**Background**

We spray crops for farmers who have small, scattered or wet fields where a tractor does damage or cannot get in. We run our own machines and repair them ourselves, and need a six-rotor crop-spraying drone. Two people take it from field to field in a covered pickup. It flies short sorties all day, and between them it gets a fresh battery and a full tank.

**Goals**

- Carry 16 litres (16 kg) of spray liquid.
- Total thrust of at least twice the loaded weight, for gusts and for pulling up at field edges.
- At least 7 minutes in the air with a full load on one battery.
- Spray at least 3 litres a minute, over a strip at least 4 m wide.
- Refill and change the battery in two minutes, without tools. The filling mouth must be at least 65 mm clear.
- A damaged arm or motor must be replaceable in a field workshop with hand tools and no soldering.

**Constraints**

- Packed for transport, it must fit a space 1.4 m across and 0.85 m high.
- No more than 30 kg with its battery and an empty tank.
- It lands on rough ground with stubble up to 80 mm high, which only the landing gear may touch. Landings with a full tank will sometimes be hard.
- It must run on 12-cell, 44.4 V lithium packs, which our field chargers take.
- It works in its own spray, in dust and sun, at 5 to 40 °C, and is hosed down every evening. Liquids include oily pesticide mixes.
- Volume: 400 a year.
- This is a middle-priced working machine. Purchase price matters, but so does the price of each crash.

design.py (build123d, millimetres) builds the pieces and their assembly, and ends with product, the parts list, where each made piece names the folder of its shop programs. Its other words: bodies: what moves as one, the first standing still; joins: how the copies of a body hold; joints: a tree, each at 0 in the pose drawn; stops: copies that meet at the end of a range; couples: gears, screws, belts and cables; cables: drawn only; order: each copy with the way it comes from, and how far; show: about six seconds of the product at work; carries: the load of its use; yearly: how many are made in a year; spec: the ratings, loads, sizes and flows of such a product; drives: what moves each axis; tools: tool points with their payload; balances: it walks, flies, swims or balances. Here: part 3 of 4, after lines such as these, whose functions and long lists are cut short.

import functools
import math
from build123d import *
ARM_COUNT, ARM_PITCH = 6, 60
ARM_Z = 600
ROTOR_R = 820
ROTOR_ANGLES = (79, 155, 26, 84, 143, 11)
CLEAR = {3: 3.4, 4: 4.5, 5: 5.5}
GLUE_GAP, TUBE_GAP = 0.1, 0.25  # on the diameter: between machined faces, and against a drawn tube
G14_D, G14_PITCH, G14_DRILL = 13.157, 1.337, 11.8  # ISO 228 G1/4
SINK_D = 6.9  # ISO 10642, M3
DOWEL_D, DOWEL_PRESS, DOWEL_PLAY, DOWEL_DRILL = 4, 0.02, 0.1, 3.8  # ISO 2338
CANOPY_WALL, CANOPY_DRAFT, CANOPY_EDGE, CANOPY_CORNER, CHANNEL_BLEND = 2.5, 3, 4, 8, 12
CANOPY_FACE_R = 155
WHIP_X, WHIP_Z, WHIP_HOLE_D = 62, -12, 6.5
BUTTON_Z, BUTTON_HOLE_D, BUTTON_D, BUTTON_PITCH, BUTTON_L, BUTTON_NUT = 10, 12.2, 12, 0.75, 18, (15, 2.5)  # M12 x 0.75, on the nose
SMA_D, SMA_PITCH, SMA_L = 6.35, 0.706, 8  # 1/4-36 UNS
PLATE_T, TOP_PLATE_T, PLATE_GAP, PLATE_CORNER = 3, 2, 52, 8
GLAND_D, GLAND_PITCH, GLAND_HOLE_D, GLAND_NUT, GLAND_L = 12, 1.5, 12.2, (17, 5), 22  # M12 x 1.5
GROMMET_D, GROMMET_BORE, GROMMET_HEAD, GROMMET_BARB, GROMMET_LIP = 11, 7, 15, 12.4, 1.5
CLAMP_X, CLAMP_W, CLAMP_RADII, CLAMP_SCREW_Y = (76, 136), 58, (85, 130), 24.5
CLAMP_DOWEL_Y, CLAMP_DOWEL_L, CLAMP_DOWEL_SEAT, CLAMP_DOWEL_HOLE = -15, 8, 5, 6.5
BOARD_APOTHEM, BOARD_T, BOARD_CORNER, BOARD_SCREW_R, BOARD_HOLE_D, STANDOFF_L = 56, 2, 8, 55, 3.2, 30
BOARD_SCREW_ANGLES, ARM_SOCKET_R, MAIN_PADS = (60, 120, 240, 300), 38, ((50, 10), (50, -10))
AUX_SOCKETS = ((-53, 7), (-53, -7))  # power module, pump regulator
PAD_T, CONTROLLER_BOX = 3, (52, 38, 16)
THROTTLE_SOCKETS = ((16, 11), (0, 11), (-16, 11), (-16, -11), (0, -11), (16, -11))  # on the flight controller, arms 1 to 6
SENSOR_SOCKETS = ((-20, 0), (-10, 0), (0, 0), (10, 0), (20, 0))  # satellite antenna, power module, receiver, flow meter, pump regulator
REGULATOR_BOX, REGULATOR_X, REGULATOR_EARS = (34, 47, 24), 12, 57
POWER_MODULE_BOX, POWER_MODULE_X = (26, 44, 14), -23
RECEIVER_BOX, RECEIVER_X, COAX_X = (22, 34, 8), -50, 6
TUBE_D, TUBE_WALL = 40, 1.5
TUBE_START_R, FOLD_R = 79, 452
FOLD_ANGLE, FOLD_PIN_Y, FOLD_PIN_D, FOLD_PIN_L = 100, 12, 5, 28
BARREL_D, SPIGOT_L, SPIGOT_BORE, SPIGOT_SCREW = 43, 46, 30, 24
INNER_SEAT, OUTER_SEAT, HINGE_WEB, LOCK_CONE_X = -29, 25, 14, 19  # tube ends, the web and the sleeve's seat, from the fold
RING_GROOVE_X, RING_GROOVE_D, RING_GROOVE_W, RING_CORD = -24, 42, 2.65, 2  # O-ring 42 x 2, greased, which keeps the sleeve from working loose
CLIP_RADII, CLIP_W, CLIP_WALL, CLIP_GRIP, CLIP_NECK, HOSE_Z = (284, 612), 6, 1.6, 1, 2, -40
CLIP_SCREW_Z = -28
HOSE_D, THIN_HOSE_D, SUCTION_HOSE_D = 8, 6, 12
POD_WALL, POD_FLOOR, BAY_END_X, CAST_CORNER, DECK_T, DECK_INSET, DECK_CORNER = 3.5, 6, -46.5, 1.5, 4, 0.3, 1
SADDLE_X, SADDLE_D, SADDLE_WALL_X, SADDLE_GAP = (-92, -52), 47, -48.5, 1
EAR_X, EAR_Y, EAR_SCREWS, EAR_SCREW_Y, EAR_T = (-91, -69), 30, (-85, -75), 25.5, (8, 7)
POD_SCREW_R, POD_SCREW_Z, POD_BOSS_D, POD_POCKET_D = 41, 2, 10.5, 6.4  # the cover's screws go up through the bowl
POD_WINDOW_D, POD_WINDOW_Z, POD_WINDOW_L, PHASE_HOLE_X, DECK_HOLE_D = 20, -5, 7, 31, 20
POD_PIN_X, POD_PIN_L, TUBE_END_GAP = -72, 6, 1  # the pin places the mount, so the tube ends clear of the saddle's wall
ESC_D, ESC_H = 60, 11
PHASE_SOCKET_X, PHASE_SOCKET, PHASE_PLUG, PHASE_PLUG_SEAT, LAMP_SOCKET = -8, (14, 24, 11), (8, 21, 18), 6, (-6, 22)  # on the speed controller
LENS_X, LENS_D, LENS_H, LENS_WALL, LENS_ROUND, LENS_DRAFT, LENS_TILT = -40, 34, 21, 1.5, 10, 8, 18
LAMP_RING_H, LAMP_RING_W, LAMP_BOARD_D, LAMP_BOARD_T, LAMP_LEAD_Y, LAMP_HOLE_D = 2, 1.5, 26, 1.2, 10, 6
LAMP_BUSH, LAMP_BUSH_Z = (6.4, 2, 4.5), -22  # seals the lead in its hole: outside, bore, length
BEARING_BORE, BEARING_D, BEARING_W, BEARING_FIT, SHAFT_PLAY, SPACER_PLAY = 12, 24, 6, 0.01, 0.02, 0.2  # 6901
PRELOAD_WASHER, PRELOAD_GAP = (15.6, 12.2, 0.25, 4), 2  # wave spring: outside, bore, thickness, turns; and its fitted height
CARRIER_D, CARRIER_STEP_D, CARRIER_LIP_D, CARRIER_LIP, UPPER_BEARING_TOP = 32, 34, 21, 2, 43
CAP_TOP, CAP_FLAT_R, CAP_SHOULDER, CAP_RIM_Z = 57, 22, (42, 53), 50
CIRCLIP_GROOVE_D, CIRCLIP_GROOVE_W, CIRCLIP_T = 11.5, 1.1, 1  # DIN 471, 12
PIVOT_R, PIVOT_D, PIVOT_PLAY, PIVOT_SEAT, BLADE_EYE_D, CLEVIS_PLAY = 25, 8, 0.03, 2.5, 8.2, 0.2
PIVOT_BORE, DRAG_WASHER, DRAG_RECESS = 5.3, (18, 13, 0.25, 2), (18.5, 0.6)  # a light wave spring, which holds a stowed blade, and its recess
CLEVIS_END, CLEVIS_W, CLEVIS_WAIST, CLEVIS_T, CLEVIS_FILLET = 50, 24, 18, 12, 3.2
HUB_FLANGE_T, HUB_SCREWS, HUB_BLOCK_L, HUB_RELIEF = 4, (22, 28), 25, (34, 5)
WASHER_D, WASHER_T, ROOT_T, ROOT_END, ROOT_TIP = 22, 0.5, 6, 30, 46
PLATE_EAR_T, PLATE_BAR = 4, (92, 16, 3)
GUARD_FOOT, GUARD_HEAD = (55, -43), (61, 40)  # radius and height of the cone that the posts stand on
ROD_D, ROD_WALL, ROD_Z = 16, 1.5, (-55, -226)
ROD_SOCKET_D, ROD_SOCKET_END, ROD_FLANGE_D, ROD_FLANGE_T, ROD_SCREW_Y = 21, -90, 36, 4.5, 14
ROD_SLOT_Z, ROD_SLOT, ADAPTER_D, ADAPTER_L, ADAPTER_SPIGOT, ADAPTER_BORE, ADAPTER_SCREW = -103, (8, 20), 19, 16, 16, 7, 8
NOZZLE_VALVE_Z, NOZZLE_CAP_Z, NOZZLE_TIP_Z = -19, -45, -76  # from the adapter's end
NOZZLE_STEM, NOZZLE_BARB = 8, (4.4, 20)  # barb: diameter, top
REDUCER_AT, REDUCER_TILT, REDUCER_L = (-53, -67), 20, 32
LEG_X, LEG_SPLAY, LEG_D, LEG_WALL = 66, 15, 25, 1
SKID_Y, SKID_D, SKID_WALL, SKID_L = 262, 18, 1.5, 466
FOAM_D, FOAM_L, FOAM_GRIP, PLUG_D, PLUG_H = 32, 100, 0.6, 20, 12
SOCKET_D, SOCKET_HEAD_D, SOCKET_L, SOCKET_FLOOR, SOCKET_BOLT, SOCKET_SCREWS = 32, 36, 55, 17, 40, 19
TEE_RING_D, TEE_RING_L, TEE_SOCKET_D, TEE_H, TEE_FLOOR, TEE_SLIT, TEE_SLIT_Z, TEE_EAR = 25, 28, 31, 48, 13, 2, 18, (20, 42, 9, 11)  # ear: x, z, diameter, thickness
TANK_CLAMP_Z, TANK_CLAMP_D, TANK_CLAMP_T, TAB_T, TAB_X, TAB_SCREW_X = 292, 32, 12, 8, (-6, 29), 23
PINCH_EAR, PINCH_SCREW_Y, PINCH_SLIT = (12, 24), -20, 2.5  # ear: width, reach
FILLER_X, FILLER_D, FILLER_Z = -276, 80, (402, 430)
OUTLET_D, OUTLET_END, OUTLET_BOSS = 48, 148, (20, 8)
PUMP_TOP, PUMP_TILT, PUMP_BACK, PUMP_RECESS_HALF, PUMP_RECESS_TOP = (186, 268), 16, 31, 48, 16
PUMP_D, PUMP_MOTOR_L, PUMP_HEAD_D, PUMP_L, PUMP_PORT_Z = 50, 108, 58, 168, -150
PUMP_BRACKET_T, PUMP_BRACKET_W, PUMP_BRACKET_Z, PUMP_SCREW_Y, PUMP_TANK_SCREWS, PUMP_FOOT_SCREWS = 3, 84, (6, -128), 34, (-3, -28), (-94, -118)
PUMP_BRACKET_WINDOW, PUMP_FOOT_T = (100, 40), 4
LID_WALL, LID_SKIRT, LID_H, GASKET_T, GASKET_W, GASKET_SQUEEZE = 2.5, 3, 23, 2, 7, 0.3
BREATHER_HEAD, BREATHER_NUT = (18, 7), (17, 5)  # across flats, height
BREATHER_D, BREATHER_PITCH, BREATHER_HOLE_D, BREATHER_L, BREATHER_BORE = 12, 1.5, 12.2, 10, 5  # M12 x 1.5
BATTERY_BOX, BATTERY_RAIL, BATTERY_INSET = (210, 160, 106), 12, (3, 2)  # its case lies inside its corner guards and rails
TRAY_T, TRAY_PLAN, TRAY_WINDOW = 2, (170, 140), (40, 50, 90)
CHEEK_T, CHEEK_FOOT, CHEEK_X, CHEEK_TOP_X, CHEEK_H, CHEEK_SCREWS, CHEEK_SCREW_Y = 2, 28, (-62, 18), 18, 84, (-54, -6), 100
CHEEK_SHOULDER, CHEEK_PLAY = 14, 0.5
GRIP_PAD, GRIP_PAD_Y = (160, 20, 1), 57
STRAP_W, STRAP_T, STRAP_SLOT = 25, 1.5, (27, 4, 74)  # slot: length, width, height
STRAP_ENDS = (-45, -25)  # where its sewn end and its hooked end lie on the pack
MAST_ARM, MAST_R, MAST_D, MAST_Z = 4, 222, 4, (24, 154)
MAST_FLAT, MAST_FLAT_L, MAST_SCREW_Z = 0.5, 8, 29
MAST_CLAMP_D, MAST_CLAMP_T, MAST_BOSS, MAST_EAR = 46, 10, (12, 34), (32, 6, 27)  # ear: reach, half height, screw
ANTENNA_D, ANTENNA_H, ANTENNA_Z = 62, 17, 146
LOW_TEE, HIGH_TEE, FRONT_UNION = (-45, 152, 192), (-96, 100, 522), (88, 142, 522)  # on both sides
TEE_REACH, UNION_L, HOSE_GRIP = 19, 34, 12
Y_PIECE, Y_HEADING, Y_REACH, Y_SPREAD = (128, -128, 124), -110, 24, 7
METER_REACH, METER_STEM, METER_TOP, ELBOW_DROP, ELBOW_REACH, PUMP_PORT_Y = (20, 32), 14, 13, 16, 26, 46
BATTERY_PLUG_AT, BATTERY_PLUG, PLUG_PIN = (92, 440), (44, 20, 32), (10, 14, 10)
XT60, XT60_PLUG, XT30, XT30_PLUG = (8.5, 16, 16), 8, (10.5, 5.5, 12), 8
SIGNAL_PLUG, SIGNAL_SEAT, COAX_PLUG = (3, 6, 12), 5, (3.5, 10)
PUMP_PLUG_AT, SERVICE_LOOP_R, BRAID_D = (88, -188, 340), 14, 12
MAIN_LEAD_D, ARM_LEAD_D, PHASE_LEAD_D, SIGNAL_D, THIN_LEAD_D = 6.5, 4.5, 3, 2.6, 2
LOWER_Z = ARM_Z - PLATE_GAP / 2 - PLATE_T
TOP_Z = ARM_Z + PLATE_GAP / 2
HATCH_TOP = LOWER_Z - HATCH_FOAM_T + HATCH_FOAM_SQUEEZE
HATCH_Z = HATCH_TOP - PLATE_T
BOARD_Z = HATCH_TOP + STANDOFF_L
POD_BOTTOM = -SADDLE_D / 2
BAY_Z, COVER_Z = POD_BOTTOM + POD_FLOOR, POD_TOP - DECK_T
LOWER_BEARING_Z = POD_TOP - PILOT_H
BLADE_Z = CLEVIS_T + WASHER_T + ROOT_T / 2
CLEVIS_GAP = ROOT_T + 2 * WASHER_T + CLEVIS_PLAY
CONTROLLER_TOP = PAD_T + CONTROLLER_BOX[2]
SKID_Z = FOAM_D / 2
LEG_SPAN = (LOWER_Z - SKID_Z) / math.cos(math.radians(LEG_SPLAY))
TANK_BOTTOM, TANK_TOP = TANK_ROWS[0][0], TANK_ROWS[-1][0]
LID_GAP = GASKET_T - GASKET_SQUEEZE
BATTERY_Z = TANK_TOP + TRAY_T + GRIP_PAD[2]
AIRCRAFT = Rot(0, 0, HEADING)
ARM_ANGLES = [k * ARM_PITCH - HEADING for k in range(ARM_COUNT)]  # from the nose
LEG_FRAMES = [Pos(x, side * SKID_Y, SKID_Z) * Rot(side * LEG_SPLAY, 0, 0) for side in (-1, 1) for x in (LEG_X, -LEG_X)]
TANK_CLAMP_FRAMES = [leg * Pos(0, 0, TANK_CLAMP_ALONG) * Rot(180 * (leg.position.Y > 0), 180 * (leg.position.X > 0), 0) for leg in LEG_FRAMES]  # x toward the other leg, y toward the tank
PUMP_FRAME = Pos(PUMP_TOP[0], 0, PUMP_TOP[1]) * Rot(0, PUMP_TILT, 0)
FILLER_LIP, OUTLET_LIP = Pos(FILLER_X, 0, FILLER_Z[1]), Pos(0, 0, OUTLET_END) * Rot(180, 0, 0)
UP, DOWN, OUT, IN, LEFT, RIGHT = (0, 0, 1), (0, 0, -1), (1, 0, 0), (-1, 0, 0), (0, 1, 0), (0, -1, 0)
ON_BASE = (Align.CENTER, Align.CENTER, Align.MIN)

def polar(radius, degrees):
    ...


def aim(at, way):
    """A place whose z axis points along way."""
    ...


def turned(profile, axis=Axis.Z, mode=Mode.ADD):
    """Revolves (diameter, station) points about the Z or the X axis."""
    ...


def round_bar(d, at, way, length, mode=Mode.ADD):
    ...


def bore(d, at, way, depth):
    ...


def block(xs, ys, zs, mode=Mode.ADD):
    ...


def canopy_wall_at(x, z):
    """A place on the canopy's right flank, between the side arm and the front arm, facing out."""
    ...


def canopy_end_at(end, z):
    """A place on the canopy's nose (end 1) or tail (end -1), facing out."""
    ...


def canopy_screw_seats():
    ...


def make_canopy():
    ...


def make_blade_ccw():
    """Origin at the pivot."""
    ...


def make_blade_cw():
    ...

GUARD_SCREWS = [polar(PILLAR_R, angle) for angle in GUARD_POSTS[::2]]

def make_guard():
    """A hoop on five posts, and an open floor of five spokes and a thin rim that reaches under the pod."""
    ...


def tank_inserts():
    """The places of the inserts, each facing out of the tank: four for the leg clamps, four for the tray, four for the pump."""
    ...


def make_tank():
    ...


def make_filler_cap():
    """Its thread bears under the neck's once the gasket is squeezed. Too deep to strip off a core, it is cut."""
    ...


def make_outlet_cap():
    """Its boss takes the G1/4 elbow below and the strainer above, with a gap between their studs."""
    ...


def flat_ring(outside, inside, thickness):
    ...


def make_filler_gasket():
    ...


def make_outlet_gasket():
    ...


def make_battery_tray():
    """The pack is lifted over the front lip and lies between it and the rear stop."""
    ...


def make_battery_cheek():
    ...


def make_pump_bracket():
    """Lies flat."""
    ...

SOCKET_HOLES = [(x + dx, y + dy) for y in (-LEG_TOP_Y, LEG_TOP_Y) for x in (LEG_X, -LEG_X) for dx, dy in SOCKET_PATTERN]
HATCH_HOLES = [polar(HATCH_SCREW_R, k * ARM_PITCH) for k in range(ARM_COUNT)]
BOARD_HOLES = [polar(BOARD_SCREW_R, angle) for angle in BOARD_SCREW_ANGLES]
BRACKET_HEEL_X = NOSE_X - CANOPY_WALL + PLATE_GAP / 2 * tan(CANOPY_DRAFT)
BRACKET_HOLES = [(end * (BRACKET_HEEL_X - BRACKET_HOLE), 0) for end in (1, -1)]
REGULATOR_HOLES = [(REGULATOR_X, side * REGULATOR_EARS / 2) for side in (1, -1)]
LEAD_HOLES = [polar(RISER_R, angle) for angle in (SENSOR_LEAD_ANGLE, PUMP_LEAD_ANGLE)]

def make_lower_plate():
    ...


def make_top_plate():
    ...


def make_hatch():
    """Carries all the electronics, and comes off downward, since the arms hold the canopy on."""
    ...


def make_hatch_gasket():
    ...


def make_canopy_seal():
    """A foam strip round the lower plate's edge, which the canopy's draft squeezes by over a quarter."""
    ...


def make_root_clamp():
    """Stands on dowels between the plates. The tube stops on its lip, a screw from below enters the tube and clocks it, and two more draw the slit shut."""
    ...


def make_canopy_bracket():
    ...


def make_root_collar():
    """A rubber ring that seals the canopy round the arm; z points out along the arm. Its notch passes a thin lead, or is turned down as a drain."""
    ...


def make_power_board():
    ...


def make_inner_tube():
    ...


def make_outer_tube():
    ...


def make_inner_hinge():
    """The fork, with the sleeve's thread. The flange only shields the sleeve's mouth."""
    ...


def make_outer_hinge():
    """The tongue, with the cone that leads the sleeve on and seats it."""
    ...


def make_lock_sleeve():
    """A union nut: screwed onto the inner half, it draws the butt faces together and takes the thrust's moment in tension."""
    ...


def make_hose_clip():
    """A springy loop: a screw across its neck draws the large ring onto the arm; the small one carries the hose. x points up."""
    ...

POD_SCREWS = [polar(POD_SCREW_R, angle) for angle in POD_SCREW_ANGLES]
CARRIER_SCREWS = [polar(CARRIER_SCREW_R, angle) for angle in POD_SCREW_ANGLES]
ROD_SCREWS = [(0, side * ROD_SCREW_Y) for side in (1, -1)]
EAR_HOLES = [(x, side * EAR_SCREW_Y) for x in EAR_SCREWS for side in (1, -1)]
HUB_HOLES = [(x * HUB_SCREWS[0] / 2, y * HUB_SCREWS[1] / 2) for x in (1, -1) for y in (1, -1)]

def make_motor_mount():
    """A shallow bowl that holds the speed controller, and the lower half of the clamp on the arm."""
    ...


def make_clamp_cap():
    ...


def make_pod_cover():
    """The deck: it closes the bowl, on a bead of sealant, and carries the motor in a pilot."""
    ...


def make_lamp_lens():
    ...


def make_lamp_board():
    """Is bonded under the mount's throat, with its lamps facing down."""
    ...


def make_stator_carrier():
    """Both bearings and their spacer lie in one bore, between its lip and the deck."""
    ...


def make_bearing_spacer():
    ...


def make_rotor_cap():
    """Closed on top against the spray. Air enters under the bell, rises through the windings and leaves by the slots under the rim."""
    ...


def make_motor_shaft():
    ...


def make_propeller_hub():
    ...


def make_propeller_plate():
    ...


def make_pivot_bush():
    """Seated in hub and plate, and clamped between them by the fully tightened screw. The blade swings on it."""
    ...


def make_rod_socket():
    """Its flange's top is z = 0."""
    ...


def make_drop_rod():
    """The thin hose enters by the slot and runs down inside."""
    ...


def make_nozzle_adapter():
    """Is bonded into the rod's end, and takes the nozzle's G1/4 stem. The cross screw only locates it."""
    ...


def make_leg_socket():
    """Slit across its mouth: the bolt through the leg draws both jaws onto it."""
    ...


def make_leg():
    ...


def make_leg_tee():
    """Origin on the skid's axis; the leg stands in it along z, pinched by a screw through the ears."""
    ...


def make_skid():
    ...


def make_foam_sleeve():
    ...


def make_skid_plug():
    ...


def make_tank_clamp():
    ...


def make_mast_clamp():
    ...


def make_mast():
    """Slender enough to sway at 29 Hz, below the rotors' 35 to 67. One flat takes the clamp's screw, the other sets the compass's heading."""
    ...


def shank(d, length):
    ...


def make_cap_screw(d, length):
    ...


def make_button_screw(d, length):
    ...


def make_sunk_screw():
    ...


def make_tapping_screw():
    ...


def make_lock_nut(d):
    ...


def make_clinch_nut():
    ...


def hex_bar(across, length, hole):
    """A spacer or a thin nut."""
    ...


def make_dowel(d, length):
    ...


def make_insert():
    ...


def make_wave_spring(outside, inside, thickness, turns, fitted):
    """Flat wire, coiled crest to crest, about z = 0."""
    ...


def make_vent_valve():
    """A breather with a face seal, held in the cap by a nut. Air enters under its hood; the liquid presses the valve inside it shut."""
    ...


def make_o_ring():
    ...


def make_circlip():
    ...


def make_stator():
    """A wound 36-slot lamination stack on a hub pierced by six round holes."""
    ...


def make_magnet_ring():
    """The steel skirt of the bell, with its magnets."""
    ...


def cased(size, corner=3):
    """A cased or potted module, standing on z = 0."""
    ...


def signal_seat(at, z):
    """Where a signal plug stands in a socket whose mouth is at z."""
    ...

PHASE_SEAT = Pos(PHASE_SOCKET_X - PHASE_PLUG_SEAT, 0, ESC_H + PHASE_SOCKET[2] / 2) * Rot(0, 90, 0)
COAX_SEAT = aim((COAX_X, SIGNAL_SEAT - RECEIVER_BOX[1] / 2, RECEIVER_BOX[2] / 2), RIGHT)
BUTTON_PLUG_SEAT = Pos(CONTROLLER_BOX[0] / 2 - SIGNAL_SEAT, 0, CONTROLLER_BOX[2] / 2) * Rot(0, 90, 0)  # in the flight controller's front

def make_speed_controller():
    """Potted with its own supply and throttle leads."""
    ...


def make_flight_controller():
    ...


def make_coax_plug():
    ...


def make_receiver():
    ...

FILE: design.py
def make_regulator():
    with BuildPart() as case:
        add(cased(REGULATOR_BOX))
        with BuildSketch():
            SlotCenterToCenter(REGULATOR_EARS, 10, rotation=90)
            with GridLocations(0, REGULATOR_EARS, 1, 2):
                Circle(CLEAR[3] / 2, mode=Mode.SUBTRACT)
        extrude(amount=2)
    return case.part


def make_pump():
    """Motor above, three-piston head below; z = 0 is the motor's end cap."""
    with BuildPart() as pump:
        head = -PUMP_MOTOR_L
        turned([(0, 0), (PUMP_D - 14, 0), (PUMP_D - 10, -2), (PUMP_D - 10, -10), (PUMP_D, -14), (PUMP_D, head), (PUMP_HEAD_D, head - 3), (PUMP_HEAD_D, 6 - PUMP_L), (PUMP_HEAD_D - 12, -PUMP_L), (0, -PUMP_L)])
        for x, y in [polar(11, 45 + 90 * k) for k in range(4)]:
            bore(5, (x, y, 0), DOWN, 3)
        round_bar(SUCTION_HOSE_D + 5, (0, -PUMP_PORT_Y, PUMP_PORT_Z), LEFT, 2 * PUMP_PORT_Y)
        top, bottom = PUMP_FOOT_SCREWS
        block((-PUMP_BACK, -PUMP_BACK + PUMP_FOOT_T), (-PUMP_SCREW_Y - 6, PUMP_SCREW_Y + 6), (bottom - 7, top + 7))
        block((-PUMP_BACK, -15), (-14, 14), (bottom - 7, top + 7))
        for z in PUMP_FOOT_SCREWS:
            for side in (1, -1):
                bore(CLEAR[4], (-PUMP_BACK, side * PUMP_SCREW_Y, z), OUT, PUMP_FOOT_T)
        bore(HOSE_D, (0, -PUMP_PORT_Y, PUMP_PORT_Z), LEFT, 2 * PUMP_PORT_Y)
        bore(SUCTION_HOSE_D, (0, PUMP_PORT_Y, PUMP_PORT_Z), RIGHT, HOSE_GRIP)  # push-in inlet for 12 mm hose
        turned(pump_rotor_profile(0.05), mode=Mode.SUBTRACT)
    return pump.part


def pump_rotor_profile(play=0):
    """Armature, shaft and the plate that works the pistons."""
    steps = [(6, 0), (6, -25), (30, -25), (30, -90), (6, -90), (6, -122), (36, -122), (36, -128)]
    grown = [(d + 2 * play, z + play * way) for (d, z), way in zip(steps, (1, 1, 1, -1, -1, 1, 1, -1))]
    return [(0, grown[0][1]), *grown, (0, grown[-1][1])]


def make_pump_rotor():
    with BuildPart() as rotor:
        turned(pump_rotor_profile())
    return rotor.part


# ======== Bought: plumbing

def make_nozzle_body():
    """Hangs from its G1/4 stem, which ends in a barb for the hose; the anti-drip valve points inboard."""
    with BuildPart() as body:
        turned([(0, NOZZLE_BARB[1]), NOZZLE_BARB, (NOZZLE_BARB[0], NOZZLE_STEM), (G14_D, NOZZLE_STEM), (G14_D, 0), (17, 0), (17, -32), (20, -33), (20, -37), (17, -38), (17, NOZZLE_CAP_Z - 14), (0, NOZZLE_CAP_Z - 14)])
        for d, reach in ((20, 14), (16, 39)):
            round_bar(d, (0, 0, NOZZLE_VALVE_Z), IN, reach)
        round_bar(27, (-13, 0, NOZZLE_VALVE_Z), IN, 15)
        for y, z in [polar(13.5, 60 * k + 30) for k in range(6)]:
            round_bar(5, (-13, y, NOZZLE_VALVE_Z + z), IN, 15)
        bore(3, (0, 0, NOZZLE_BARB[1]), DOWN, 90)
    return body.part


def make_nozzle_cap():
    """A bayonet cap with two wings."""
    with BuildPart() as cap:
        top, bottom = NOZZLE_CAP_Z, NOZZLE_TIP_Z + 4
        turned([(17, top), (27, top), (27, top - 15), (23, top - 22), (16, bottom), (9, bottom), (9, top - 18), (17, top - 18)])
        with BuildSketch(Plane.YZ):
            for side in (1, -1):
                Polygon(*[(side * y, z) for y, z in ((12, top - 2), (16, top - 4), (16, bottom - 2), (7, bottom - 2), (7, bottom + 1), (12, top - 18))][::side], align=None)
        extrude(amount=1.2, both=True)
    return cap.part


def make_nozzle_tip():
    with BuildPart() as tip:
        seat = NOZZLE_CAP_Z - 14
        turned([(4, seat), (17, seat), (17, seat - 4), (9, seat - 4), (9, NOZZLE_TIP_Z + 2), (6, NOZZLE_TIP_Z), (1.2, NOZZLE_TIP_Z), (1.2, NOZZLE_TIP_Z + 2), (4, NOZZLE_TIP_Z + 4)])
    return tip.part


def push_in_port(at, way, reach, hose=HOSE_D):
    """One arm of a push-in fitting, with its release collar."""
    at, way = Vector(at), Vector(way)
    round_bar(hose + 3, at, way, reach - 1.5)
    round_bar(hose + 6, at + way * (reach - 14), way, 11)
    round_bar(hose + 5, at + way * (reach - 1.5), way, 1.5)


def fitting(ports, extra=None):
    """ports: start, way, reach, hose."""
    with BuildPart() as part:
        if extra:
            add(extra)
        for port in ports:
            push_in_port(*port)
        for at, way, reach, hose in ports:
            bore(hose - 2, at, way, reach)
            bore(hose, Vector(at) + Vector(way) * (reach - HOSE_GRIP), way, HOSE_GRIP)
    return part.part


def make_reducer():
    return fitting([((0, 0, 0), IN, REDUCER_L / 2, HOSE_D), ((0, 0, 0), OUT, REDUCER_L / 2, THIN_HOSE_D)])


def make_union():
    return fitting([((0, 0, 0), way, UNION_L / 2, HOSE_D) for way in (UP, DOWN)])


def make_hose_tee():
    return fitting([((0, 0, 0), way, TEE_REACH + (3 if way == DOWN else 0), HOSE_D) for way in (IN, OUT, DOWN)])


def make_y_piece():
    ports = [((0, 0, 0), IN, Y_REACH, HOSE_D), *(((0, 0, side * Y_SPREAD), OUT, Y_REACH, HOSE_D) for side in (1, -1))]
    with BuildPart() as piece:
        add(fitting(ports, Solid.make_cylinder(6, 2 * Y_SPREAD + 12, Plane.XY.offset(-Y_SPREAD - 6))))
        bore(7, (0, 0, -Y_SPREAD - 3.5), UP, 2 * Y_SPREAD + 7)
    return piece.part


def make_tank_elbow():
    """Screws into the outlet cap from below."""
    with BuildPart() as elbow:
        turned([(0, 5.5), (G14_D, 5.5), (G14_D, 0), (19, 0), (19, -5), (16, -5), (16, -ELBOW_DROP - 9), (0, -ELBOW_DROP - 9)])
        push_in_port((0, 0, -ELBOW_DROP), LEFT, ELBOW_REACH, SUCTION_HOSE_D)
        bore(9, (0, 0, 5.5), DOWN, ELBOW_DROP + 11)
        bore(SUCTION_HOSE_D - 3, (0, 0, -ELBOW_DROP), LEFT, ELBOW_REACH)
        bore(SUCTION_HOSE_D, (0, ELBOW_REACH, -ELBOW_DROP), RIGHT, METER_STEM)
    return elbow.part


def make_strainer():
    """A mesh basket inside the tank's outlet."""
    with BuildPart() as strainer:
        turned([(9, -4), (G14_D, -4), (G14_D, 0), (24, 0), (24, 34), (0, 34), (0, 32), (21, 32), (21, 2), (9, 2)])
        for z in (7, 14, 21, 28):
            for way in (OUT, LEFT):
                bore(4, Vector(0, 0, z) - Vector(way) * 13, way, 26)
    return strainer.part


def make_flow_meter():
    """Its stem plugs into the tank's elbow."""
    socket = signal_seat((0, 0), METER_TOP) * plain_box(SIGNAL_PLUG)
    with BuildPart() as meter:
        round_bar(32, (0, 0, METER_TOP), DOWN, 24)
        add(socket, mode=Mode.SUBTRACT)
        round_bar(SUCTION_HOSE_D + 3, (0, 0, 0), RIGHT, METER_REACH[0])
        round_bar(SUCTION_HOSE_D, (0, 0, 0), RIGHT, METER_REACH[0] + METER_STEM)
        push_in_port((0, 0, 0), LEFT, METER_REACH[1], SUCTION_HOSE_D)
        bore(SUCTION_HOSE_D - 3, (0, METER_REACH[1], 0), RIGHT, sum(METER_REACH) + METER_STEM)
    return meter.part


# ======== Bought: supply and avionics

def make_battery():
    """A cased pack: corner guards joined by two rails, a recessed panel on each side, and a carrying handle on the front."""
    length, width, height = BATTERY_BOX
    with BuildPart() as pack:
        with BuildSketch():
            RectangleRounded(length - 2 * BATTERY_INSET[0], width - 2 * BATTERY_INSET[1], 8)
        extrude(amount=height)
        chamfer(pack.edges().group_by(Axis.Z)[-1], 4)
        with BuildSketch():
            with GridLocations(length - 26, width - 22, 2, 2):
                RectangleRounded(26, 22, 6)
        extrude(amount=height - 8)
        Box(length - 26, width, BATTERY_RAIL, align=ON_BASE)
        for side in (1, -1):
            with BuildSketch(Plane.XZ.offset(side * (width / 2 - 4))):
                with Locations((0, height / 2)):
                    RectangleRounded(length - 70, height - 30, 8)
            extrude(amount=side * 3, mode=Mode.SUBTRACT)
        front = length / 2 - BATTERY_INSET[0]
        block((front, front + 2), (-width / 2 + 22, width / 2 - 22), (20, 48))
        with BuildSketch(Plane.YZ.offset(front)):
            with Locations((0, 76)):
                SlotOverall(84, 26)
        extrude(amount=1.5)
        with BuildSketch(Plane.XY.offset(48)):
            with Locations((front, 0)):
                Ellipse(24, 56)
                Ellipse(19, 50, mode=Mode.SUBTRACT)
        extrude(amount=10)
        for side in (1, -1):
            bore(PLUG_PIN[0], (BATTERY_PLUG_AT[0], width / 2, BATTERY_PLUG_AT[1] - BATTERY_Z + side * PLUG_PIN[2]), RIGHT, PLUG_PIN[1] + 1)
    return pack.part


def make_plug_pin():
    with BuildPart() as pin:
        turned([(0, 0), *shank(*PLUG_PIN[:2])])
    return pin.part

def make_battery_strap():
    """Each end runs down inside a cheek, out by its slot, and back over the pack: the right one is sewn down, the left one is pulled tight and hooked. z = 0 is the tray's top."""
    half, top, slot = BATTERY_BOX[1] / 2 + CHEEK_PLAY, BATTERY_BOX[2] + GRIP_PAD[2], STRAP_SLOT[2] + STRAP_SLOT[1] / 2
    case, out, t = BATTERY_BOX[1] / 2 - BATTERY_INSET[1], half + CHEEK_T, STRAP_T
    side = [(case - 4, top), (case, top - 4), (half - t, CHEEK_H), (half - t, slot - t), (out + t, slot - t), (out + t, CHEEK_H + 0.2), (case + 2 * t, top - 2.8), (case - 2.8, top + 2 * t)]
    eye = [(half, slot), (out, slot), (out, CHEEK_H), (case + t, top - 4), (half, CHEEK_H)]
    sewn, hooked = STRAP_ENDS
    with BuildPart() as strap:
        with BuildSketch(Plane.YZ):
            Polygon(*side, (hooked, top + 2 * t), (hooked, top + t), (sewn, top + t), (sewn, top + 2 * t), *((-y, z) for y, z in reversed(side)), align=None)
            Polygon(*eye, align=None, mode=Mode.SUBTRACT)
            Polygon(*((-y, z) for y, z in reversed(eye)), align=None, mode=Mode.SUBTRACT)
        extrude(amount=STRAP_W / 2, both=True)
    return strap.part


def plain_box(size):
    """Two of its corners are cut off, which keys a plug."""
    with BuildPart() as box:
        Box(*size, align=ON_BASE)
        chamfer(box.edges().filter_by(Axis.Z).group_by(Axis.X)[0], min(size) / 5)
    return box.part


def make_grommet(wall):
    """Pushed in from its head's side, until its tapered lip opens behind the wall."""
    top = wall + GROMMET_LIP
    with BuildPart() as grommet:
        turned([(GROMMET_BORE, -GROMMET_LIP), (GROMMET_D - 1, -GROMMET_LIP), (GROMMET_BARB, 0), (GROMMET_D, 0), (GROMMET_D, wall), (GROMMET_HEAD, wall), (GROMMET_HEAD, top), (GROMMET_BORE, top)])
    return grommet.part


def make_gland():
    with BuildPart() as gland:
        add(hex_bar(15, 3.5, MAIN_LEAD_D))
        turned([(MAIN_LEAD_D, -8), (GLAND_D, -8), (GLAND_D, 5.5), (16.8, 5.5), (16.8, 16), (GLAND_D, GLAND_L), (MAIN_LEAD_D, GLAND_L)])
    return gland.part


def make_whip_antenna():
    """A bulkhead SMA socket along z, with the whip hanging from its elbow."""
    with BuildPart() as whip:
        turned([(0, -SMA_L), (SMA_D, -SMA_L), (SMA_D, 0), (9, 0), (9, 7), (8, 7), (8, 20), (0, 20)])
        round_bar(9, (0, 3, 16), (0, -1, 0.2), 74)
    return whip.part


def make_arming_button():
    """Its flange lies on the canopy, and its lead leaves from behind."""
    with BuildPart() as button:
        turned([(0, -BUTTON_L), (BUTTON_D, -BUTTON_L), (BUTTON_D, 0), (16, 0), (16, 2), (9, 2), (9, 3), (0, 3)])
    return button.part


def make_gnss_antenna():
    with BuildPart() as antenna:
        turned([(0, 0), (ANTENNA_D - 8, 0), (ANTENNA_D, 4), (ANTENNA_D, ANTENNA_H - 3), (ANTENNA_D - 16, ANTENNA_H - 1), (ANTENNA_D - 18, ANTENNA_H - 2), (ANTENNA_D - 20, ANTENNA_H), (0, ANTENNA_H)])
        fillet(antenna.edges().filter_by(GeomType.CIRCLE).group_by(SortBy.RADIUS)[-1], 4)
        bore(MAST_D + GLUE_GAP, (0, 0, 0), UP, MAST_Z[1] - ANTENNA_Z)
        block((-MAST_D, MAST_D), ((MAST_D + GLUE_GAP) / 2 - MAST_FLAT, MAST_D), (0, MAST_Z[1] - ANTENNA_Z))
    return antenna.part


# ======== Where the copies stand

def on(frames, *places):
    return [frame * place for frame in frames for place in places]


def spots(points, z, way=UP):
    return [aim((x, y, z), way) for x, y in points]


ARMS = [Pos(0, 0, ARM_Z) * Rot(0, 0, k * ARM_PITCH) for k in range(ARM_COUNT)]
FOLDS = on(ARMS, Pos(FOLD_R, 0, 0))
CLIPS = on(ARMS, *(Location(Plane(origin=(r, 0, 0), x_dir=UP, z_dir=OUT)) for r in CLIP_RADII))
PODS = on(ARMS, Pos(ROTOR_R, 0, 0))
ROTORS = [pod * Rot(0, 0, angle - k * ARM_PITCH) for k, (pod, angle) in enumerate(zip(PODS, ROTOR_ANGLES))]
PROPELLERS = on(ROTORS, Pos(0, 0, CAP_TOP))
PIVOTS = on(PROPELLERS, Pos(PIVOT_R, 0, 0), Rot(0, 0, 180) * Pos(PIVOT_R, 0, 0))
NOZZLES = on(PODS, Pos(0, 0, ROD_Z[1] - ADAPTER_L))
JAWS = on(ARMS, *(Pos(r, 0, 0) for r in CLAMP_RADII))
LEGS = [AIRCRAFT * frame for frame in LEG_FRAMES]
SOCKETS = [leg * Pos(0, 0, LEG_SPAN) * Rot(0, 0, 0 if k < 2 else 180) for k, leg in enumerate(LEGS)]
TEES = LEGS
SKIDS = [AIRCRAFT * Pos(0, side * SKID_Y, SKID_Z) * Rot(side * LEG_SPLAY, 0, 0) for side in (-1, 1)]
TANK_CLAMPS = [AIRCRAFT * frame for frame in TANK_CLAMP_FRAMES]
INSERTS = [AIRCRAFT * place for place in tank_inserts()]
BRACKETS = [AIRCRAFT * Rot(0, 0, turn) * Pos(BRACKET_HEEL_X, 0, LOWER_Z + PLATE_T) * Rot(0, 0, -90) for turn in (0, 180)]
CANOPY = AIRCRAFT * Pos(0, 0, ARM_Z)
BOARD = AIRCRAFT * Pos(0, 0, BOARD_Z + BOARD_T)
ARM_PLUGS = [BOARD * Rot(0, 0, angle) for angle in ARM_ANGLES]
RECEIVER = AIRCRAFT * Pos(RECEIVER_X, 0, HATCH_TOP)
CONTROLLER_PLUGS = [BOARD * signal_seat(at, CONTROLLER_TOP) for at in THROTTLE_SOCKETS + SENSOR_SOCKETS]
ESCS = on(PODS, Pos(0, 0, BAY_Z))
PHASE_PLUGS, LAMP_PLUGS = on(ESCS, PHASE_SEAT), on(ESCS, signal_seat(LAMP_SOCKET, ESC_H))
PUMP_PLUG = AIRCRAFT * Pos(PUMP_PLUG_AT) * Rot(-LEG_SPLAY, 0, 0)
PUMP = AIRCRAFT * PUMP_FRAME
TRAY = AIRCRAFT * Pos(0, 0, TANK_TOP + TRAY_T)
MAST = ARMS[MAST_ARM] * Pos(MAST_R, 0, 0)
MAST_CLAMP = MAST * Location(Plane.YZ)
OUTLET_CEILING = OUTLET_END - LID_GAP
ELBOW = AIRCRAFT * Pos(0, 0, OUTLET_CEILING - LID_WALL - OUTLET_BOSS[1])
REDUCERS = on(PODS, Pos(REDUCER_AT[0], 0, REDUCER_AT[1]) * Rot(0, REDUCER_TILT, 0))
LOW_TEES = [AIRCRAFT * Pos(LOW_TEE[0], side * LOW_TEE[1], LOW_TEE[2]) for side in (-1, 1)]
HIGH_TEES = [AIRCRAFT * Pos(HIGH_TEE[0], side * HIGH_TEE[1], HIGH_TEE[2]) for side in (-1, 1)]
UNIONS = [AIRCRAFT * Pos(FRONT_UNION[0], side * FRONT_UNION[1], FRONT_UNION[2] - UNION_L) * Rot(side * LEG_SPLAY, 0, 0) for side in (-1, 1)]
Y_FRAME = AIRCRAFT * Pos(Y_PIECE) * Rot(0, 0, Y_HEADING)
METER = ELBOW * Pos(0, ELBOW_REACH + METER_REACH[0], -ELBOW_DROP)
METER_PLUG = METER * signal_seat((0, 0), METER_TOP)
FILLER_CAP = AIRCRAFT * FILLER_LIP * Pos(0, 0, LID_GAP)
WHIP = CANOPY * Location(canopy_wall_at(WHIP_X, WHIP_Z))
BUTTON = CANOPY * Location(canopy_end_at(1, BUTTON_Z))
BUTTON_PLUG = BOARD * Pos(0, 0, PAD_T) * BUTTON_PLUG_SEAT
BATTERY_SOCKET = AIRCRAFT * Pos(BATTERY_PLUG_AT[0], BATTERY_BOX[1] / 2, BATTERY_PLUG_AT[1]) * Rot(-90, 0, 90)
FLIP = Rot(180, 0, 0)

PLACES = {
    "Canopy": [CANOPY],
    "Lower plate": [AIRCRAFT * Pos(0, 0, LOWER_Z)],
    "Top plate": [AIRCRAFT * Pos(0, 0, TOP_Z)],
    "Hatch": [AIRCRAFT * Pos(0, 0, HATCH_Z)],
    "Canopy seal": [AIRCRAFT * Pos(0, 0, LOWER_Z)],
    "Hatch gasket": [AIRCRAFT * Pos(0, 0, HATCH_TOP)],
    "Root clamp": ARMS,
    "Clamp dowel": on(JAWS, *(aim((0, CLAMP_DOWEL_Y, side * (PLATE_GAP / 2 - CLAMP_DOWEL_SEAT)), (0, 0, side)) for side in (1, -1))),
    "Root stop screw": on(ARMS, aim((CLAMP_RADII[0], 0, LOWER_Z - ARM_Z), DOWN)),
    "Top plate screw": on(JAWS, *spots([(0, -CLAMP_SCREW_Y), (0, CLAMP_SCREW_Y)], PLATE_GAP / 2 + TOP_PLATE_T)),
    "Lower plate screw": on(JAWS, aim((0, -CLAMP_SCREW_Y, LOWER_Z - ARM_Z), DOWN)),
    "Root pinch screw": on(JAWS, aim((0, CLAMP_SCREW_Y, LOWER_Z - ARM_Z), DOWN)),
    "Root collar": [arm * Pos(CANOPY_FACE_R, 0, 0) * Rot(0, 90 - CANOPY_DRAFT, 0) * Rot(0, 0, 180 * (k == MAST_ARM)) for k, arm in enumerate(ARMS)],
    "Canopy bracket": BRACKETS,
    "Bracket screw": on([AIRCRAFT], *spots(BRACKET_HOLES, LOWER_Z, DOWN)),
    "Canopy screw": [CANOPY * Location(seat) for seat in canopy_screw_seats()],
    "Hatch nut": on([AIRCRAFT], *spots(HATCH_HOLES, LOWER_Z + PLATE_T)),
    "Hatch screw": on([AIRCRAFT], *spots(HATCH_HOLES, HATCH_Z, DOWN)),
    "Hatch grommet": on([AIRCRAFT], *spots(LEAD_HOLES, HATCH_Z)),
    "Cable gland": on([AIRCRAFT], *spots(MAIN_PADS, HATCH_Z, DOWN)),
    "Gland nut": on([AIRCRAFT], *spots(MAIN_PADS, HATCH_TOP)),
    "Board standoff": on([AIRCRAFT], *spots(BOARD_HOLES, HATCH_TOP)),
    "Standoff screw": on([AIRCRAFT], *spots(BOARD_HOLES, HATCH_Z, DOWN)),
    "Power board": [AIRCRAFT * Pos(0, 0, BOARD_Z)],
    "Board screw": on([BOARD], *spots(BOARD_HOLES, 0)),
    "Arm socket": on(ARM_PLUGS, Pos(ARM_SOCKET_R, 0, 0)),
    "Arm plug": on(ARM_PLUGS, Pos(ARM_SOCKET_R, 0, XT60[2])),
    "Module socket": [BOARD * Pos(x, y, 0) for x, y in AUX_SOCKETS],
    "Module plug": [BOARD * Pos(x, y, XT30[2]) for x, y in AUX_SOCKETS],
    "Damping pad": [BOARD],
    "Flight controller": [BOARD * Pos(0, 0, PAD_T)],
    "Controller plug": CONTROLLER_PLUGS,
    "Power module": [AIRCRAFT * Pos(POWER_MODULE_X, 0, HATCH_TOP)],
    "Pump regulator": [AIRCRAFT * Pos(REGULATOR_X, 0, HATCH_TOP)],
    "Regulator screw": on([AIRCRAFT], *spots(REGULATOR_HOLES, HATCH_TOP + 2)),
    "Regulator nut": on([AIRCRAFT], *spots(REGULATOR_HOLES, HATCH_Z, DOWN)),
    "Receiver": [RECEIVER],
    "Coax plug": [RECEIVER * COAX_SEAT],
    "Whip antenna": [WHIP],
    "Antenna nut": [WHIP * aim((0, 0, -CANOPY_WALL), DOWN)],
    "Arming button": [BUTTON],
    "Button nut": [BUTTON * aim((0, 0, -CANOPY_WALL), DOWN)],
    "Button plug": [BUTTON_PLUG],
    "Inner tube": on(ARMS, Pos(TUBE_START_R, 0, 0)),
    "Inner hinge": FOLDS,
    "Outer hinge": FOLDS,
    "Fold pin": on(FOLDS, Pos(0, FOLD_PIN_Y, -FOLD_PIN_L / 2)),
    "Lock ring": on(FOLDS, aim((RING_GROOVE_X + RING_GROOVE_W / 2, 0, 0), OUT)),
    "Lock sleeve": on(FOLDS, aim((0, 0, 0), OUT)),
    "Outer tube": on(FOLDS, Pos(OUTER_SEAT, 0, 0)),
    "Tube screw": on(FOLDS, *spots([(INNER_SEAT - SPIGOT_SCREW, 0), (OUTER_SEAT + SPIGOT_SCREW, 0)], TUBE_D / 2 - (SINK_D - 6.72) / 2)),
    "Hose clip": CLIPS,
    "Clip screw": on(CLIPS, aim((CLIP_SCREW_Z, CLIP_NECK / 2 + CLIP_WALL, 0), LEFT)),
    "Clip nut": on(CLIPS, aim((CLIP_SCREW_Z, -CLIP_NECK / 2 - CLIP_WALL, 0), RIGHT)),
    "Motor mount": PODS,
    "Pod pin": on(PODS, Pos(POD_PIN_X, 0, -SADDLE_D / 2)),
    "Deck grommet": on(PODS, Pos(PHASE_HOLE_X, 0, COVER_Z)),
    "Clamp cap": PODS,
    "Clamp cap screw": on(PODS, *spots(EAR_HOLES, SADDLE_GAP / 2 + EAR_T[1])),
    "Stator carrier": PODS,
    "Carrier screw": on(PODS, *spots(CARRIER_SCREWS, COVER_Z, DOWN)),
    "Bearing outer ring": on(PODS, Pos(0, 0, UPPER_BEARING_TOP - BEARING_W), Pos(0, 0, LOWER_BEARING_Z)),
    "Bearing inner ring": on(PODS, Pos(0, 0, UPPER_BEARING_TOP - BEARING_W), Pos(0, 0, LOWER_BEARING_Z)),
    "Bearing spacer": on(PODS, Pos(0, 0, LOWER_BEARING_Z + BEARING_W)),
    "Stator": PODS,
    "Magnet ring": ROTORS,
    "Rotor cap": ROTORS,
    "Motor shaft": ROTORS,
    "Preload washer": on(ROTORS, Pos(0, 0, UPPER_BEARING_TOP + PRELOAD_GAP / 2)),
    "Circlip": on(ROTORS, Pos(0, 0, LOWER_BEARING_Z - CIRCLIP_T)),
    "Pod cover": on(PODS, Pos(0, 0, COVER_Z)),
    "Cover screw": on(PODS, *spots(POD_SCREWS, POD_SCREW_Z, DOWN)),
    "Speed controller": ESCS,
    "Phase plug": PHASE_PLUGS,
    "Lamp plug": LAMP_PLUGS,
    "Lamp lens": on(PODS, Pos(LENS_X, 0, POD_BOTTOM)),
    "Lamp board": on(PODS, Pos(LENS_X, 0, POD_BOTTOM) * FLIP),
    "Lamp bush": on(PODS, Pos(LENS_X, LAMP_LEAD_Y, LAMP_BUSH_Z)),
    "Motor guard": PODS,
    "Guard screw": on(PODS, *spots(GUARD_SCREWS, GUARD_FOOT[1], DOWN)),
    "Propeller hub": PROPELLERS,
    "Hub screw": on(PROPELLERS, *spots(HUB_HOLES, HUB_FLANGE_T)),
    "Propeller plate": on(PROPELLERS, Pos(0, 0, CLEVIS_T + CLEVIS_GAP)),
    "Pivot screw": on(PIVOTS, Pos(0, 0, CLEVIS_T + CLEVIS_GAP + PLATE_EAR_T + PLATE_BAR[2])),
    "Pivot bush": on(PIVOTS, Pos(0, 0, CLEVIS_T - PIVOT_SEAT)),
    "Blade washer": on(PIVOTS, Pos(0, 0, CLEVIS_T), Pos(0, 0, CLEVIS_T + WASHER_T + ROOT_T)),
    "Drag washer": on(PIVOTS, Pos(0, 0, CLEVIS_T + CLEVIS_GAP + (DRAG_RECESS[1] - CLEVIS_PLAY) / 2)),
    "Blade CCW": [pivot * Pos(0, 0, BLADE_Z) for n, pivot in enumerate(PIVOTS) if n // 2 % 2 == 0],
    "Blade CW": [pivot * Pos(0, 0, BLADE_Z) for n, pivot in enumerate(PIVOTS) if n // 2 % 2 == 1],
    "Rod socket": on(PODS, Pos(0, 0, POD_BOTTOM)),
    "Rod socket screw": on(PODS, *spots(ROD_SCREWS, POD_BOTTOM - ROD_FLANGE_T, DOWN)),
    "Drop rod": on(PODS, Pos(0, 0, ROD_Z[1])),
    "Nozzle adapter": on(PODS, Pos(0, 0, ROD_Z[1])),
    "Adapter screw": on(PODS, aim((ROD_D / 2, 0, ROD_Z[1] + ADAPTER_SCREW), OUT)),
    "Nozzle body": NOZZLES,
    "Nozzle cap": NOZZLES,
    "Nozzle tip": NOZZLES,
    "Hose reducer": REDUCERS,
    "Leg socket": SOCKETS,
    "Leg socket screw": on([AIRCRAFT], *spots(SOCKET_HOLES, LOWER_Z + PLATE_T)),
    "Leg": on(LEGS, Pos(0, 0, TEE_FLOOR)),
    "Leg bolt": on(LEGS, aim((SOCKET_D / 2, 0, LEG_SPAN - SOCKET_BOLT), OUT)),
    "Leg nut": on(LEGS, aim((-SOCKET_D / 2, 0, LEG_SPAN - SOCKET_BOLT), IN)),
    "Leg tee": TEES,
    "Tee screw": on(TEES, aim((TEE_EAR[0], -TEE_EAR[3] / 2, TEE_EAR[1]), RIGHT)),
    "Tee nut": on(TEES, aim((TEE_EAR[0], TEE_EAR[3] / 2, TEE_EAR[1]), LEFT)),
    "Skid screw": on(TEES, aim((0, TEE_RING_D / 2, 0), LEFT)),
    "Skid": SKIDS,
    "Foam sleeve": on(SKIDS, *(aim((x, 0, 0), OUT) for x in (-FOAM_L / 2, -SKID_L / 2, SKID_L / 2 - FOAM_L))),
    "Skid plug": on(SKIDS, aim((SKID_L / 2, 0, 0), OUT), aim((-SKID_L / 2, 0, 0), IN)),
    "Tank clamp": TANK_CLAMPS,
    "Tank clamp screw": on(TANK_CLAMPS, aim((-PINCH_EAR[0] / 2, PINCH_SCREW_Y, 0), IN)),
    "Tank": [AIRCRAFT],
    "Tank insert": INSERTS,
    "Tank screw": on(INSERTS[:4], Pos(0, 0, TAB_T)),
    "Tray screw": on(INSERTS[4:8], Pos(0, 0, TRAY_T + CHEEK_T)),
    "Pump bracket screw": on(INSERTS[8:], Pos(0, 0, PUMP_BRACKET_T)),
    "Filler cap": [FILLER_CAP],
    "Vent valve": [FILLER_CAP * Pos(0, 0, LID_WALL)],
    "Vent nut": [FILLER_CAP * FLIP],
    "Filler gasket": [AIRCRAFT * Pos(FILLER_X, 0, FILLER_Z[1] - GASKET_SQUEEZE)],
    "Outlet cap": [AIRCRAFT * Pos(0, 0, OUTLET_CEILING) * FLIP],
    "Outlet gasket": [AIRCRAFT * Pos(0, 0, OUTLET_CEILING)],
    "Strainer": [AIRCRAFT * Pos(0, 0, OUTLET_CEILING)],
    "Tank elbow": [ELBOW],
    "Pump bracket": [PUMP * Pos(-PUMP_BACK - PUMP_BRACKET_T, 0, 0) * Rot(0, 90, 0)],
    "Pump": [PUMP],
    "Pump rotor": [PUMP],
    "Pump screw": on([PUMP], *(aim((PUMP_FOOT_T - PUMP_BACK, side * PUMP_SCREW_Y, z), OUT) for z in PUMP_FOOT_SCREWS for side in (1, -1))),
    "Pump nut": on([PUMP], *(aim((-PUMP_BACK - PUMP_BRACKET_T, side * PUMP_SCREW_Y, z), IN) for z in PUMP_FOOT_SCREWS for side in (1, -1))),
    "Flow meter": [METER],
    "Meter plug": [METER_PLUG],
    "Pump socket": [PUMP_PLUG],
    "Pump plug": [PUMP_PLUG * Pos(0, 0, -XT30_PLUG)],
    "Y piece": [Y_FRAME],
    "Hose tee": LOW_TEES + HIGH_TEES,
    "Hose union": UNIONS,
    "Battery tray": [AIRCRAFT * Pos(0, 0, TANK_TOP)],
    "Battery cheek": [TRAY * Rot(0, 0, turn) * Pos(0, -BATTERY_BOX[1] / 2 - CHEEK_PLAY, 0) for turn in (0, 180)],
    "Grip pad": on([TRAY], Pos(0, -GRIP_PAD_Y, 0), Pos(0, GRIP_PAD_Y, 0)),
    "Battery": [AIRCRAFT * Pos(0, 0, BATTERY_Z)],
    "Battery strap": [TRAY],
    "Battery plug": [BATTERY_SOCKET],
    "Plug pin": on([BATTERY_SOCKET], Pos(PLUG_PIN[2], 0, 0), Pos(-PLUG_PIN[2], 0, 0)),
    "Mast clamp": [MAST_CLAMP],
    "Mast clamp screw": [MAST_CLAMP * aim((MAST_EAR[2], MAST_EAR[1], 0), LEFT)],
    "Mast": [MAST * Pos(0, 0, MAST_Z[0])],
    "Mast screw": [MAST_CLAMP * aim((MAST_D / 2 - MAST_FLAT + 5, MAST_SCREW_Z, 0), OUT)],
    "GNSS antenna": [MAST * Pos(0, 0, ANTENNA_Z)],
}


def copies(name, piece):
    return [place * piece for place in PLACES[name]]


if __name__ == "__main__":
    assembly = Compound(children=[
        *copies("Canopy", make_canopy()),  # Canopy
        *copies("Lower plate", make_lower_plate()),  # Lower plate
        *copies("Top plate", make_top_plate()),  # Top plate
        *copies("Hatch", make_hatch()),  # Hatch
        *copies("Canopy seal", make_canopy_seal()),  # Canopy seal
        *copies("Hatch gasket", make_hatch_gasket()),  # Hatch gasket
        *copies("Root clamp", make_root_clamp()),  # Root clamp
        *copies("Clamp dowel", make_dowel(DOWEL_D, CLAMP_DOWEL_L)),  # Clamp dowel
        *copies("Root stop screw", make_cap_screw(4, 12)),  # Root stop screw
        *copies("Top plate screw", make_button_screw(4, 10)),  # Top plate screw
        *copies("Lower plate screw", make_cap_screw(4, 10)),  # Lower plate screw
        *copies("Root pinch screw", make_cap_screw(4, 30)),  # Root pinch screw
        *copies("Root collar", make_root_collar()),  # Root collar
        *copies("Canopy bracket", make_canopy_bracket()),  # Canopy bracket
        *copies("Bracket screw", make_button_screw(3, 6)),  # Bracket screw
        *copies("Canopy screw", make_button_screw(3, 6)),  # Canopy screw
        *copies("Hatch nut", make_clinch_nut()),  # Hatch nut
        *copies("Hatch screw", make_button_screw(3, 10)),  # Hatch screw
        *copies("Hatch grommet", make_grommet(PLATE_T)),  # Hatch grommet
        *copies("Cable gland", make_gland()),  # Cable gland
        *copies("Gland nut", hex_bar(*GLAND_NUT, GLAND_D)),  # Gland nut
        *copies("Board standoff", hex_bar(5.5, STANDOFF_L, 3)),  # Board standoff
        *copies("Standoff screw", make_button_screw(3, 8)),  # Standoff screw
        *copies("Power board", make_power_board()),  # Power board
        *copies("Board screw", make_button_screw(3, 6)),  # Board screw
        *copies("Arm socket", plain_box(XT60)),  # Arm socket
        *copies("Arm plug", plain_box((*XT60[:2], XT60_PLUG))),  # Arm plug
        *copies("Module socket", plain_box(XT30)),  # Module socket
        *copies("Module plug", plain_box((*XT30[:2], XT30_PLUG))),  # Module plug
        *copies("Damping pad", cased((*CONTROLLER_BOX[:2], PAD_T))),  # Damping pad
        *copies("Flight controller", make_flight_controller()),  # Flight controller
        *copies("Controller plug", plain_box(SIGNAL_PLUG)),  # Controller plug
        *copies("Power module", cased(POWER_MODULE_BOX)),  # Power module
        *copies("Pump regulator", make_regulator()),  # Pump regulator
        *copies("Regulator screw", make_cap_screw(3, 10)),  # Regulator screw
        *copies("Regulator nut", make_lock_nut(3)),  # Regulator nut
        *copies("Receiver", make_receiver()),  # Receiver
        *copies("Coax plug", make_coax_plug()),  # Coax plug
        *copies("Whip antenna", make_whip_antenna()),  # Whip antenna
        *copies("Antenna nut", hex_bar(8, 2, SMA_D)),  # Antenna nut
        *copies("Arming button", make_arming_button()),  # Arming button
        *copies("Button nut", hex_bar(*BUTTON_NUT, BUTTON_D)),  # Button nut
        *copies("Button plug", plain_box(SIGNAL_PLUG)),  # Button plug
        *copies("Inner tube", make_inner_tube()),  # Inner tube
        *copies("Inner hinge", make_inner_hinge()),  # Inner hinge
        *copies("Outer hinge", make_outer_hinge()),  # Outer hinge
        *copies("Fold pin", make_dowel(FOLD_PIN_D, FOLD_PIN_L)),  # Fold pin
        *copies("Lock ring", make_o_ring()),  # Lock ring
        *copies("Lock sleeve", make_lock_sleeve()),  # Lock sleeve
        *copies("Outer tube", make_outer_tube()),  # Outer tube
        *copies("Tube screw", make_sunk_screw()),  # Tube screw
        *copies("Hose clip", make_hose_clip()),  # Hose clip
        *copies("Clip screw", make_button_screw(3, 10)),  # Clip screw
        *copies("Clip nut", make_lock_nut(3)),  # Clip nut
        *copies("Motor mount", make_motor_mount()),  # Motor mount
        *copies("Pod pin", make_dowel(DOWEL_D, POD_PIN_L)),  # Pod pin
        *copies("Deck grommet", make_grommet(DECK_T)),  # Deck grommet
        *copies("Clamp cap", make_clamp_cap()),  # Clamp cap
        *copies("Clamp cap screw", make_cap_screw(3, 16)),  # Clamp cap screw
        *copies("Stator carrier", make_stator_carrier()),  # Stator carrier
        *copies("Carrier screw", make_cap_screw(3, 10)),  # Carrier screw
        *copies("Bearing outer ring", flat_ring(BEARING_D, 16.4, BEARING_W)),  # Bearing outer ring
        *copies("Bearing inner ring", flat_ring(15.8, BEARING_BORE, BEARING_W)),  # Bearing inner ring
        *copies("Bearing spacer", make_bearing_spacer()),  # Bearing spacer
        *copies("Stator", make_stator()),  # Stator
        *copies("Magnet ring", make_magnet_ring()),  # Magnet ring
        *copies("Rotor cap", make_rotor_cap()),  # Rotor cap
        *copies("Motor shaft", make_motor_shaft()),  # Motor shaft
        *copies("Preload washer", make_wave_spring(*PRELOAD_WASHER, PRELOAD_GAP)),  # Preload washer
        *copies("Circlip", make_circlip()),  # Circlip
        *copies("Pod cover", make_pod_cover()),  # Pod cover
        *copies("Cover screw", make_cap_screw(3, 10)),  # Cover screw
        *copies("Speed controller", make_speed_controller()),  # Speed controller
        *copies("Phase plug", plain_box(PHASE_PLUG)),  # Phase plug
        *copies("Lamp plug", plain_box(SIGNAL_PLUG)),  # Lamp plug
        *copies("Lamp lens", make_lamp_lens()),  # Lamp lens
        *copies("Lamp board", make_lamp_board()),  # Lamp board
        *copies("Lamp bush", flat_ring(*LAMP_BUSH)),  # Lamp bush
        *copies("Motor guard", make_guard()),  # Motor guard
        *copies("Guard screw", make_cap_screw(3, 25)),  # Guard screw
        *copies("Propeller hub", make_propeller_hub()),  # Propeller hub
        *copies("Hub screw", make_cap_screw(3, 10)),  # Hub screw
        *copies("Propeller plate", make_propeller_plate()),  # Propeller plate
        *copies("Pivot screw", make_cap_screw(5, 25)),  # Pivot screw
        *copies("Pivot bush", make_pivot_bush()),  # Pivot bush
        *copies("Blade washer", flat_ring(WASHER_D, BLADE_EYE_D, WASHER_T)),  # Blade washer
        *copies("Drag washer", make_wave_spring(*DRAG_WASHER, DRAG_RECESS[1] + CLEVIS_PLAY)),  # Drag washer
        *copies("Blade CCW", make_blade_ccw()),  # Blade CCW
        *copies("Blade CW", make_blade_cw()),  # Blade CW
        *copies("Rod socket", make_rod_socket()),  # Rod socket
        *copies("Rod socket screw", make_cap_screw(3, 10)),  # Rod socket screw
        *copies("Drop rod", make_drop_rod()),  # Drop rod
        *copies("Nozzle adapter", make_nozzle_adapter()),  # Nozzle adapter
        *copies("Adapter screw", make_button_screw(3, 4)),  # Adapter screw
        *copies("Nozzle body", make_nozzle_body()),  # Nozzle body
        *copies("Nozzle cap", make_nozzle_cap()),  # Nozzle cap
        *copies("Nozzle tip", make_nozzle_tip()),  # Nozzle tip

        *copies("Hose reducer", make_reducer()),  # Hose reducer
        *copies("Leg socket", make_leg_socket()),  # Leg socket
        *copies("Leg socket screw", make_button_screw(4, 10)),  # Leg socket screw
        *copies("Leg", make_leg()),  # Leg
        *copies("Leg bolt", make_cap_screw(4, 40)),  # Leg bolt
        *copies("Leg nut", make_lock_nut(4)),  # Leg nut
        *copies("Leg tee", make_leg_tee()),  # Leg tee
        *copies("Tee screw", make_cap_screw(3, 16)),  # Tee screw
        *copies("Tee nut", make_lock_nut(3)),  # Tee nut
        *copies("Skid screw", make_tapping_screw()),  # Skid screw
        *copies("Skid", make_skid()),  # Skid
        *copies("Foam sleeve", make_foam_sleeve()),  # Foam sleeve
        *copies("Skid plug", make_skid_plug()),  # Skid plug
        *copies("Tank clamp", make_tank_clamp()),  # Tank clamp
        *copies("Tank clamp screw", make_cap_screw(3, 12)),  # Tank clamp screw
        *copies("Tank", make_tank()),  # Tank
        *copies("Tank insert", make_insert()),  # Tank insert
        *copies("Tank screw", make_cap_screw(5, 16)),  # Tank screw
        *copies("Tray screw", make_button_screw(5, 12)),  # Tray screw
        *copies("Pump bracket screw", make_button_screw(5, 10)),  # Pump bracket screw
        *copies("Filler cap", make_filler_cap()),  # Filler cap
        *copies("Vent valve", make_vent_valve()),  # Vent valve
        *copies("Vent nut", hex_bar(*BREATHER_NUT, BREATHER_D)),  # Vent nut
        *copies("Filler gasket", make_filler_gasket()),  # Filler gasket
        *copies("Outlet cap", make_outlet_cap()),  # Outlet cap
        *copies("Outlet gasket", make_outlet_gasket()),  # Outlet gasket
        *copies("Strainer", make_strainer()),  # Strainer
        *copies("Tank elbow", make_tank_elbow()),  # Tank elbow
        *copies("Pump bracket", make_pump_bracket()),  # Pump bracket
        *copies("Pump", make_pump()),  # Pump
        *copies("Pump rotor", make_pump_rotor()),  # Pump rotor
        *copies("Pump screw", make_cap_screw(4, 14)),  # Pump screw
        *copies("Pump nut", make_lock_nut(4)),  # Pump nut
        *copies("Flow meter", make_flow_meter()),  # Flow meter
        *copies("Meter plug", plain_box(SIGNAL_PLUG)),  # Meter plug
        *copies("Pump socket", plain_box(XT30)),  # Pump socket
        *copies("Pump plug", plain_box((*XT30[:2], XT30_PLUG))),  # Pump plug
        *copies("Y piece", make_y_piece()),  # Y piece
        *copies("Hose tee", make_hose_tee()),  # Hose tee
        *copies("Hose union", make_union()),  # Hose union
        *copies("Battery tray", make_battery_tray()),  # Battery tray
        *copies("Battery cheek", make_battery_cheek()),  # Battery cheek
        *copies("Grip pad", plain_box(GRIP_PAD)),  # Grip pad
        *copies("Battery", make_battery()),  # Battery
        *copies("Battery strap", make_battery_strap()),  # Battery strap
        *copies("Battery plug", plain_box(BATTERY_PLUG)),  # Battery plug
        *copies("Plug pin", make_plug_pin()),  # Plug pin
        *copies("Mast clamp", make_mast_clamp()),  # Mast clamp
        *copies("Mast clamp screw", make_cap_screw(3, 12)),  # Mast clamp screw
        *copies("Mast", make_mast()),  # Mast
        *copies("Mast screw", make_button_screw(3, 5)),  # Mast screw
        *copies("GNSS antenna", make_gnss_antenna()),  # GNSS antenna
    ])

# ======== Pieces

CARBON, CARBON_LOOK = "phenolic laminate", "#23262b plastic"
CARBON_TUBE, CARBON_ROD, CARBON_PLATE = "aluminium 6061-T6", "aluminium 7075-T6", "aluminium 7075-T6"
NYLON, ALLOY, HINGE_ALLOY, SHEET, DIE_CAST = "PA6-GF30", "aluminium 6061-T6", "aluminium 7075-T6", "aluminium 5052-H32", "aluminium A380"
ANODISED, BLACK, NATURAL, STAINLESS = "black anodised", "black plastic", "#eef1f4 plastic", "stainless steel"
MOTOR = "frameless outrunner motor 8120, 100 rpm/V, 44.4 V 1600 W, 2800 W peak"
PUMP_UNIT = "diaphragm pump with motor 12 V 60 W, 5 L/min, push-in ports for hose 12 and 8"
NOZZLE = "flat-fan spray nozzle 110-015 with anti-drip valve, G1/4"
ARM_CONNECTOR, MODULE_CONNECTOR = "XT60 plug and upright board socket, 60 A, 100 A peak", "XT30 plug and board socket 15 A"
PUMP_CONNECTOR, SIGNAL_CONNECTOR = "XT30 in-line plug and socket 15 A", "keyed signal plug, 3 to 6 poles"
MAIN_CONNECTOR = "anti-spark plug QS10, 180 A, 400 A peak"


def made(folder, material, finish, **more):
    return {"folder": folder, "material": material, "finish": finish, **more}


def bought(name, **more):
    return {"bought": name, **more}


def thread(male, d, pitch, start, end):
    """start and end: points, or heights on the z axis."""
    start, end = (p if isinstance(p, tuple) else (0, 0, p) for p in (start, end))
    return {"male": male, "d": d, "pitch": pitch, "from": start, "to": end}


PIECES = {
    "Canopy": made("canopy", "ASA", "#b81c30 plastic"),
    "Lower plate": made("lower_plate", CARBON_PLATE, ANODISED),
    "Top plate": made("top_plate", CARBON_PLATE, ANODISED),
    "Hatch": made("hatch", CARBON, CARBON_LOOK),
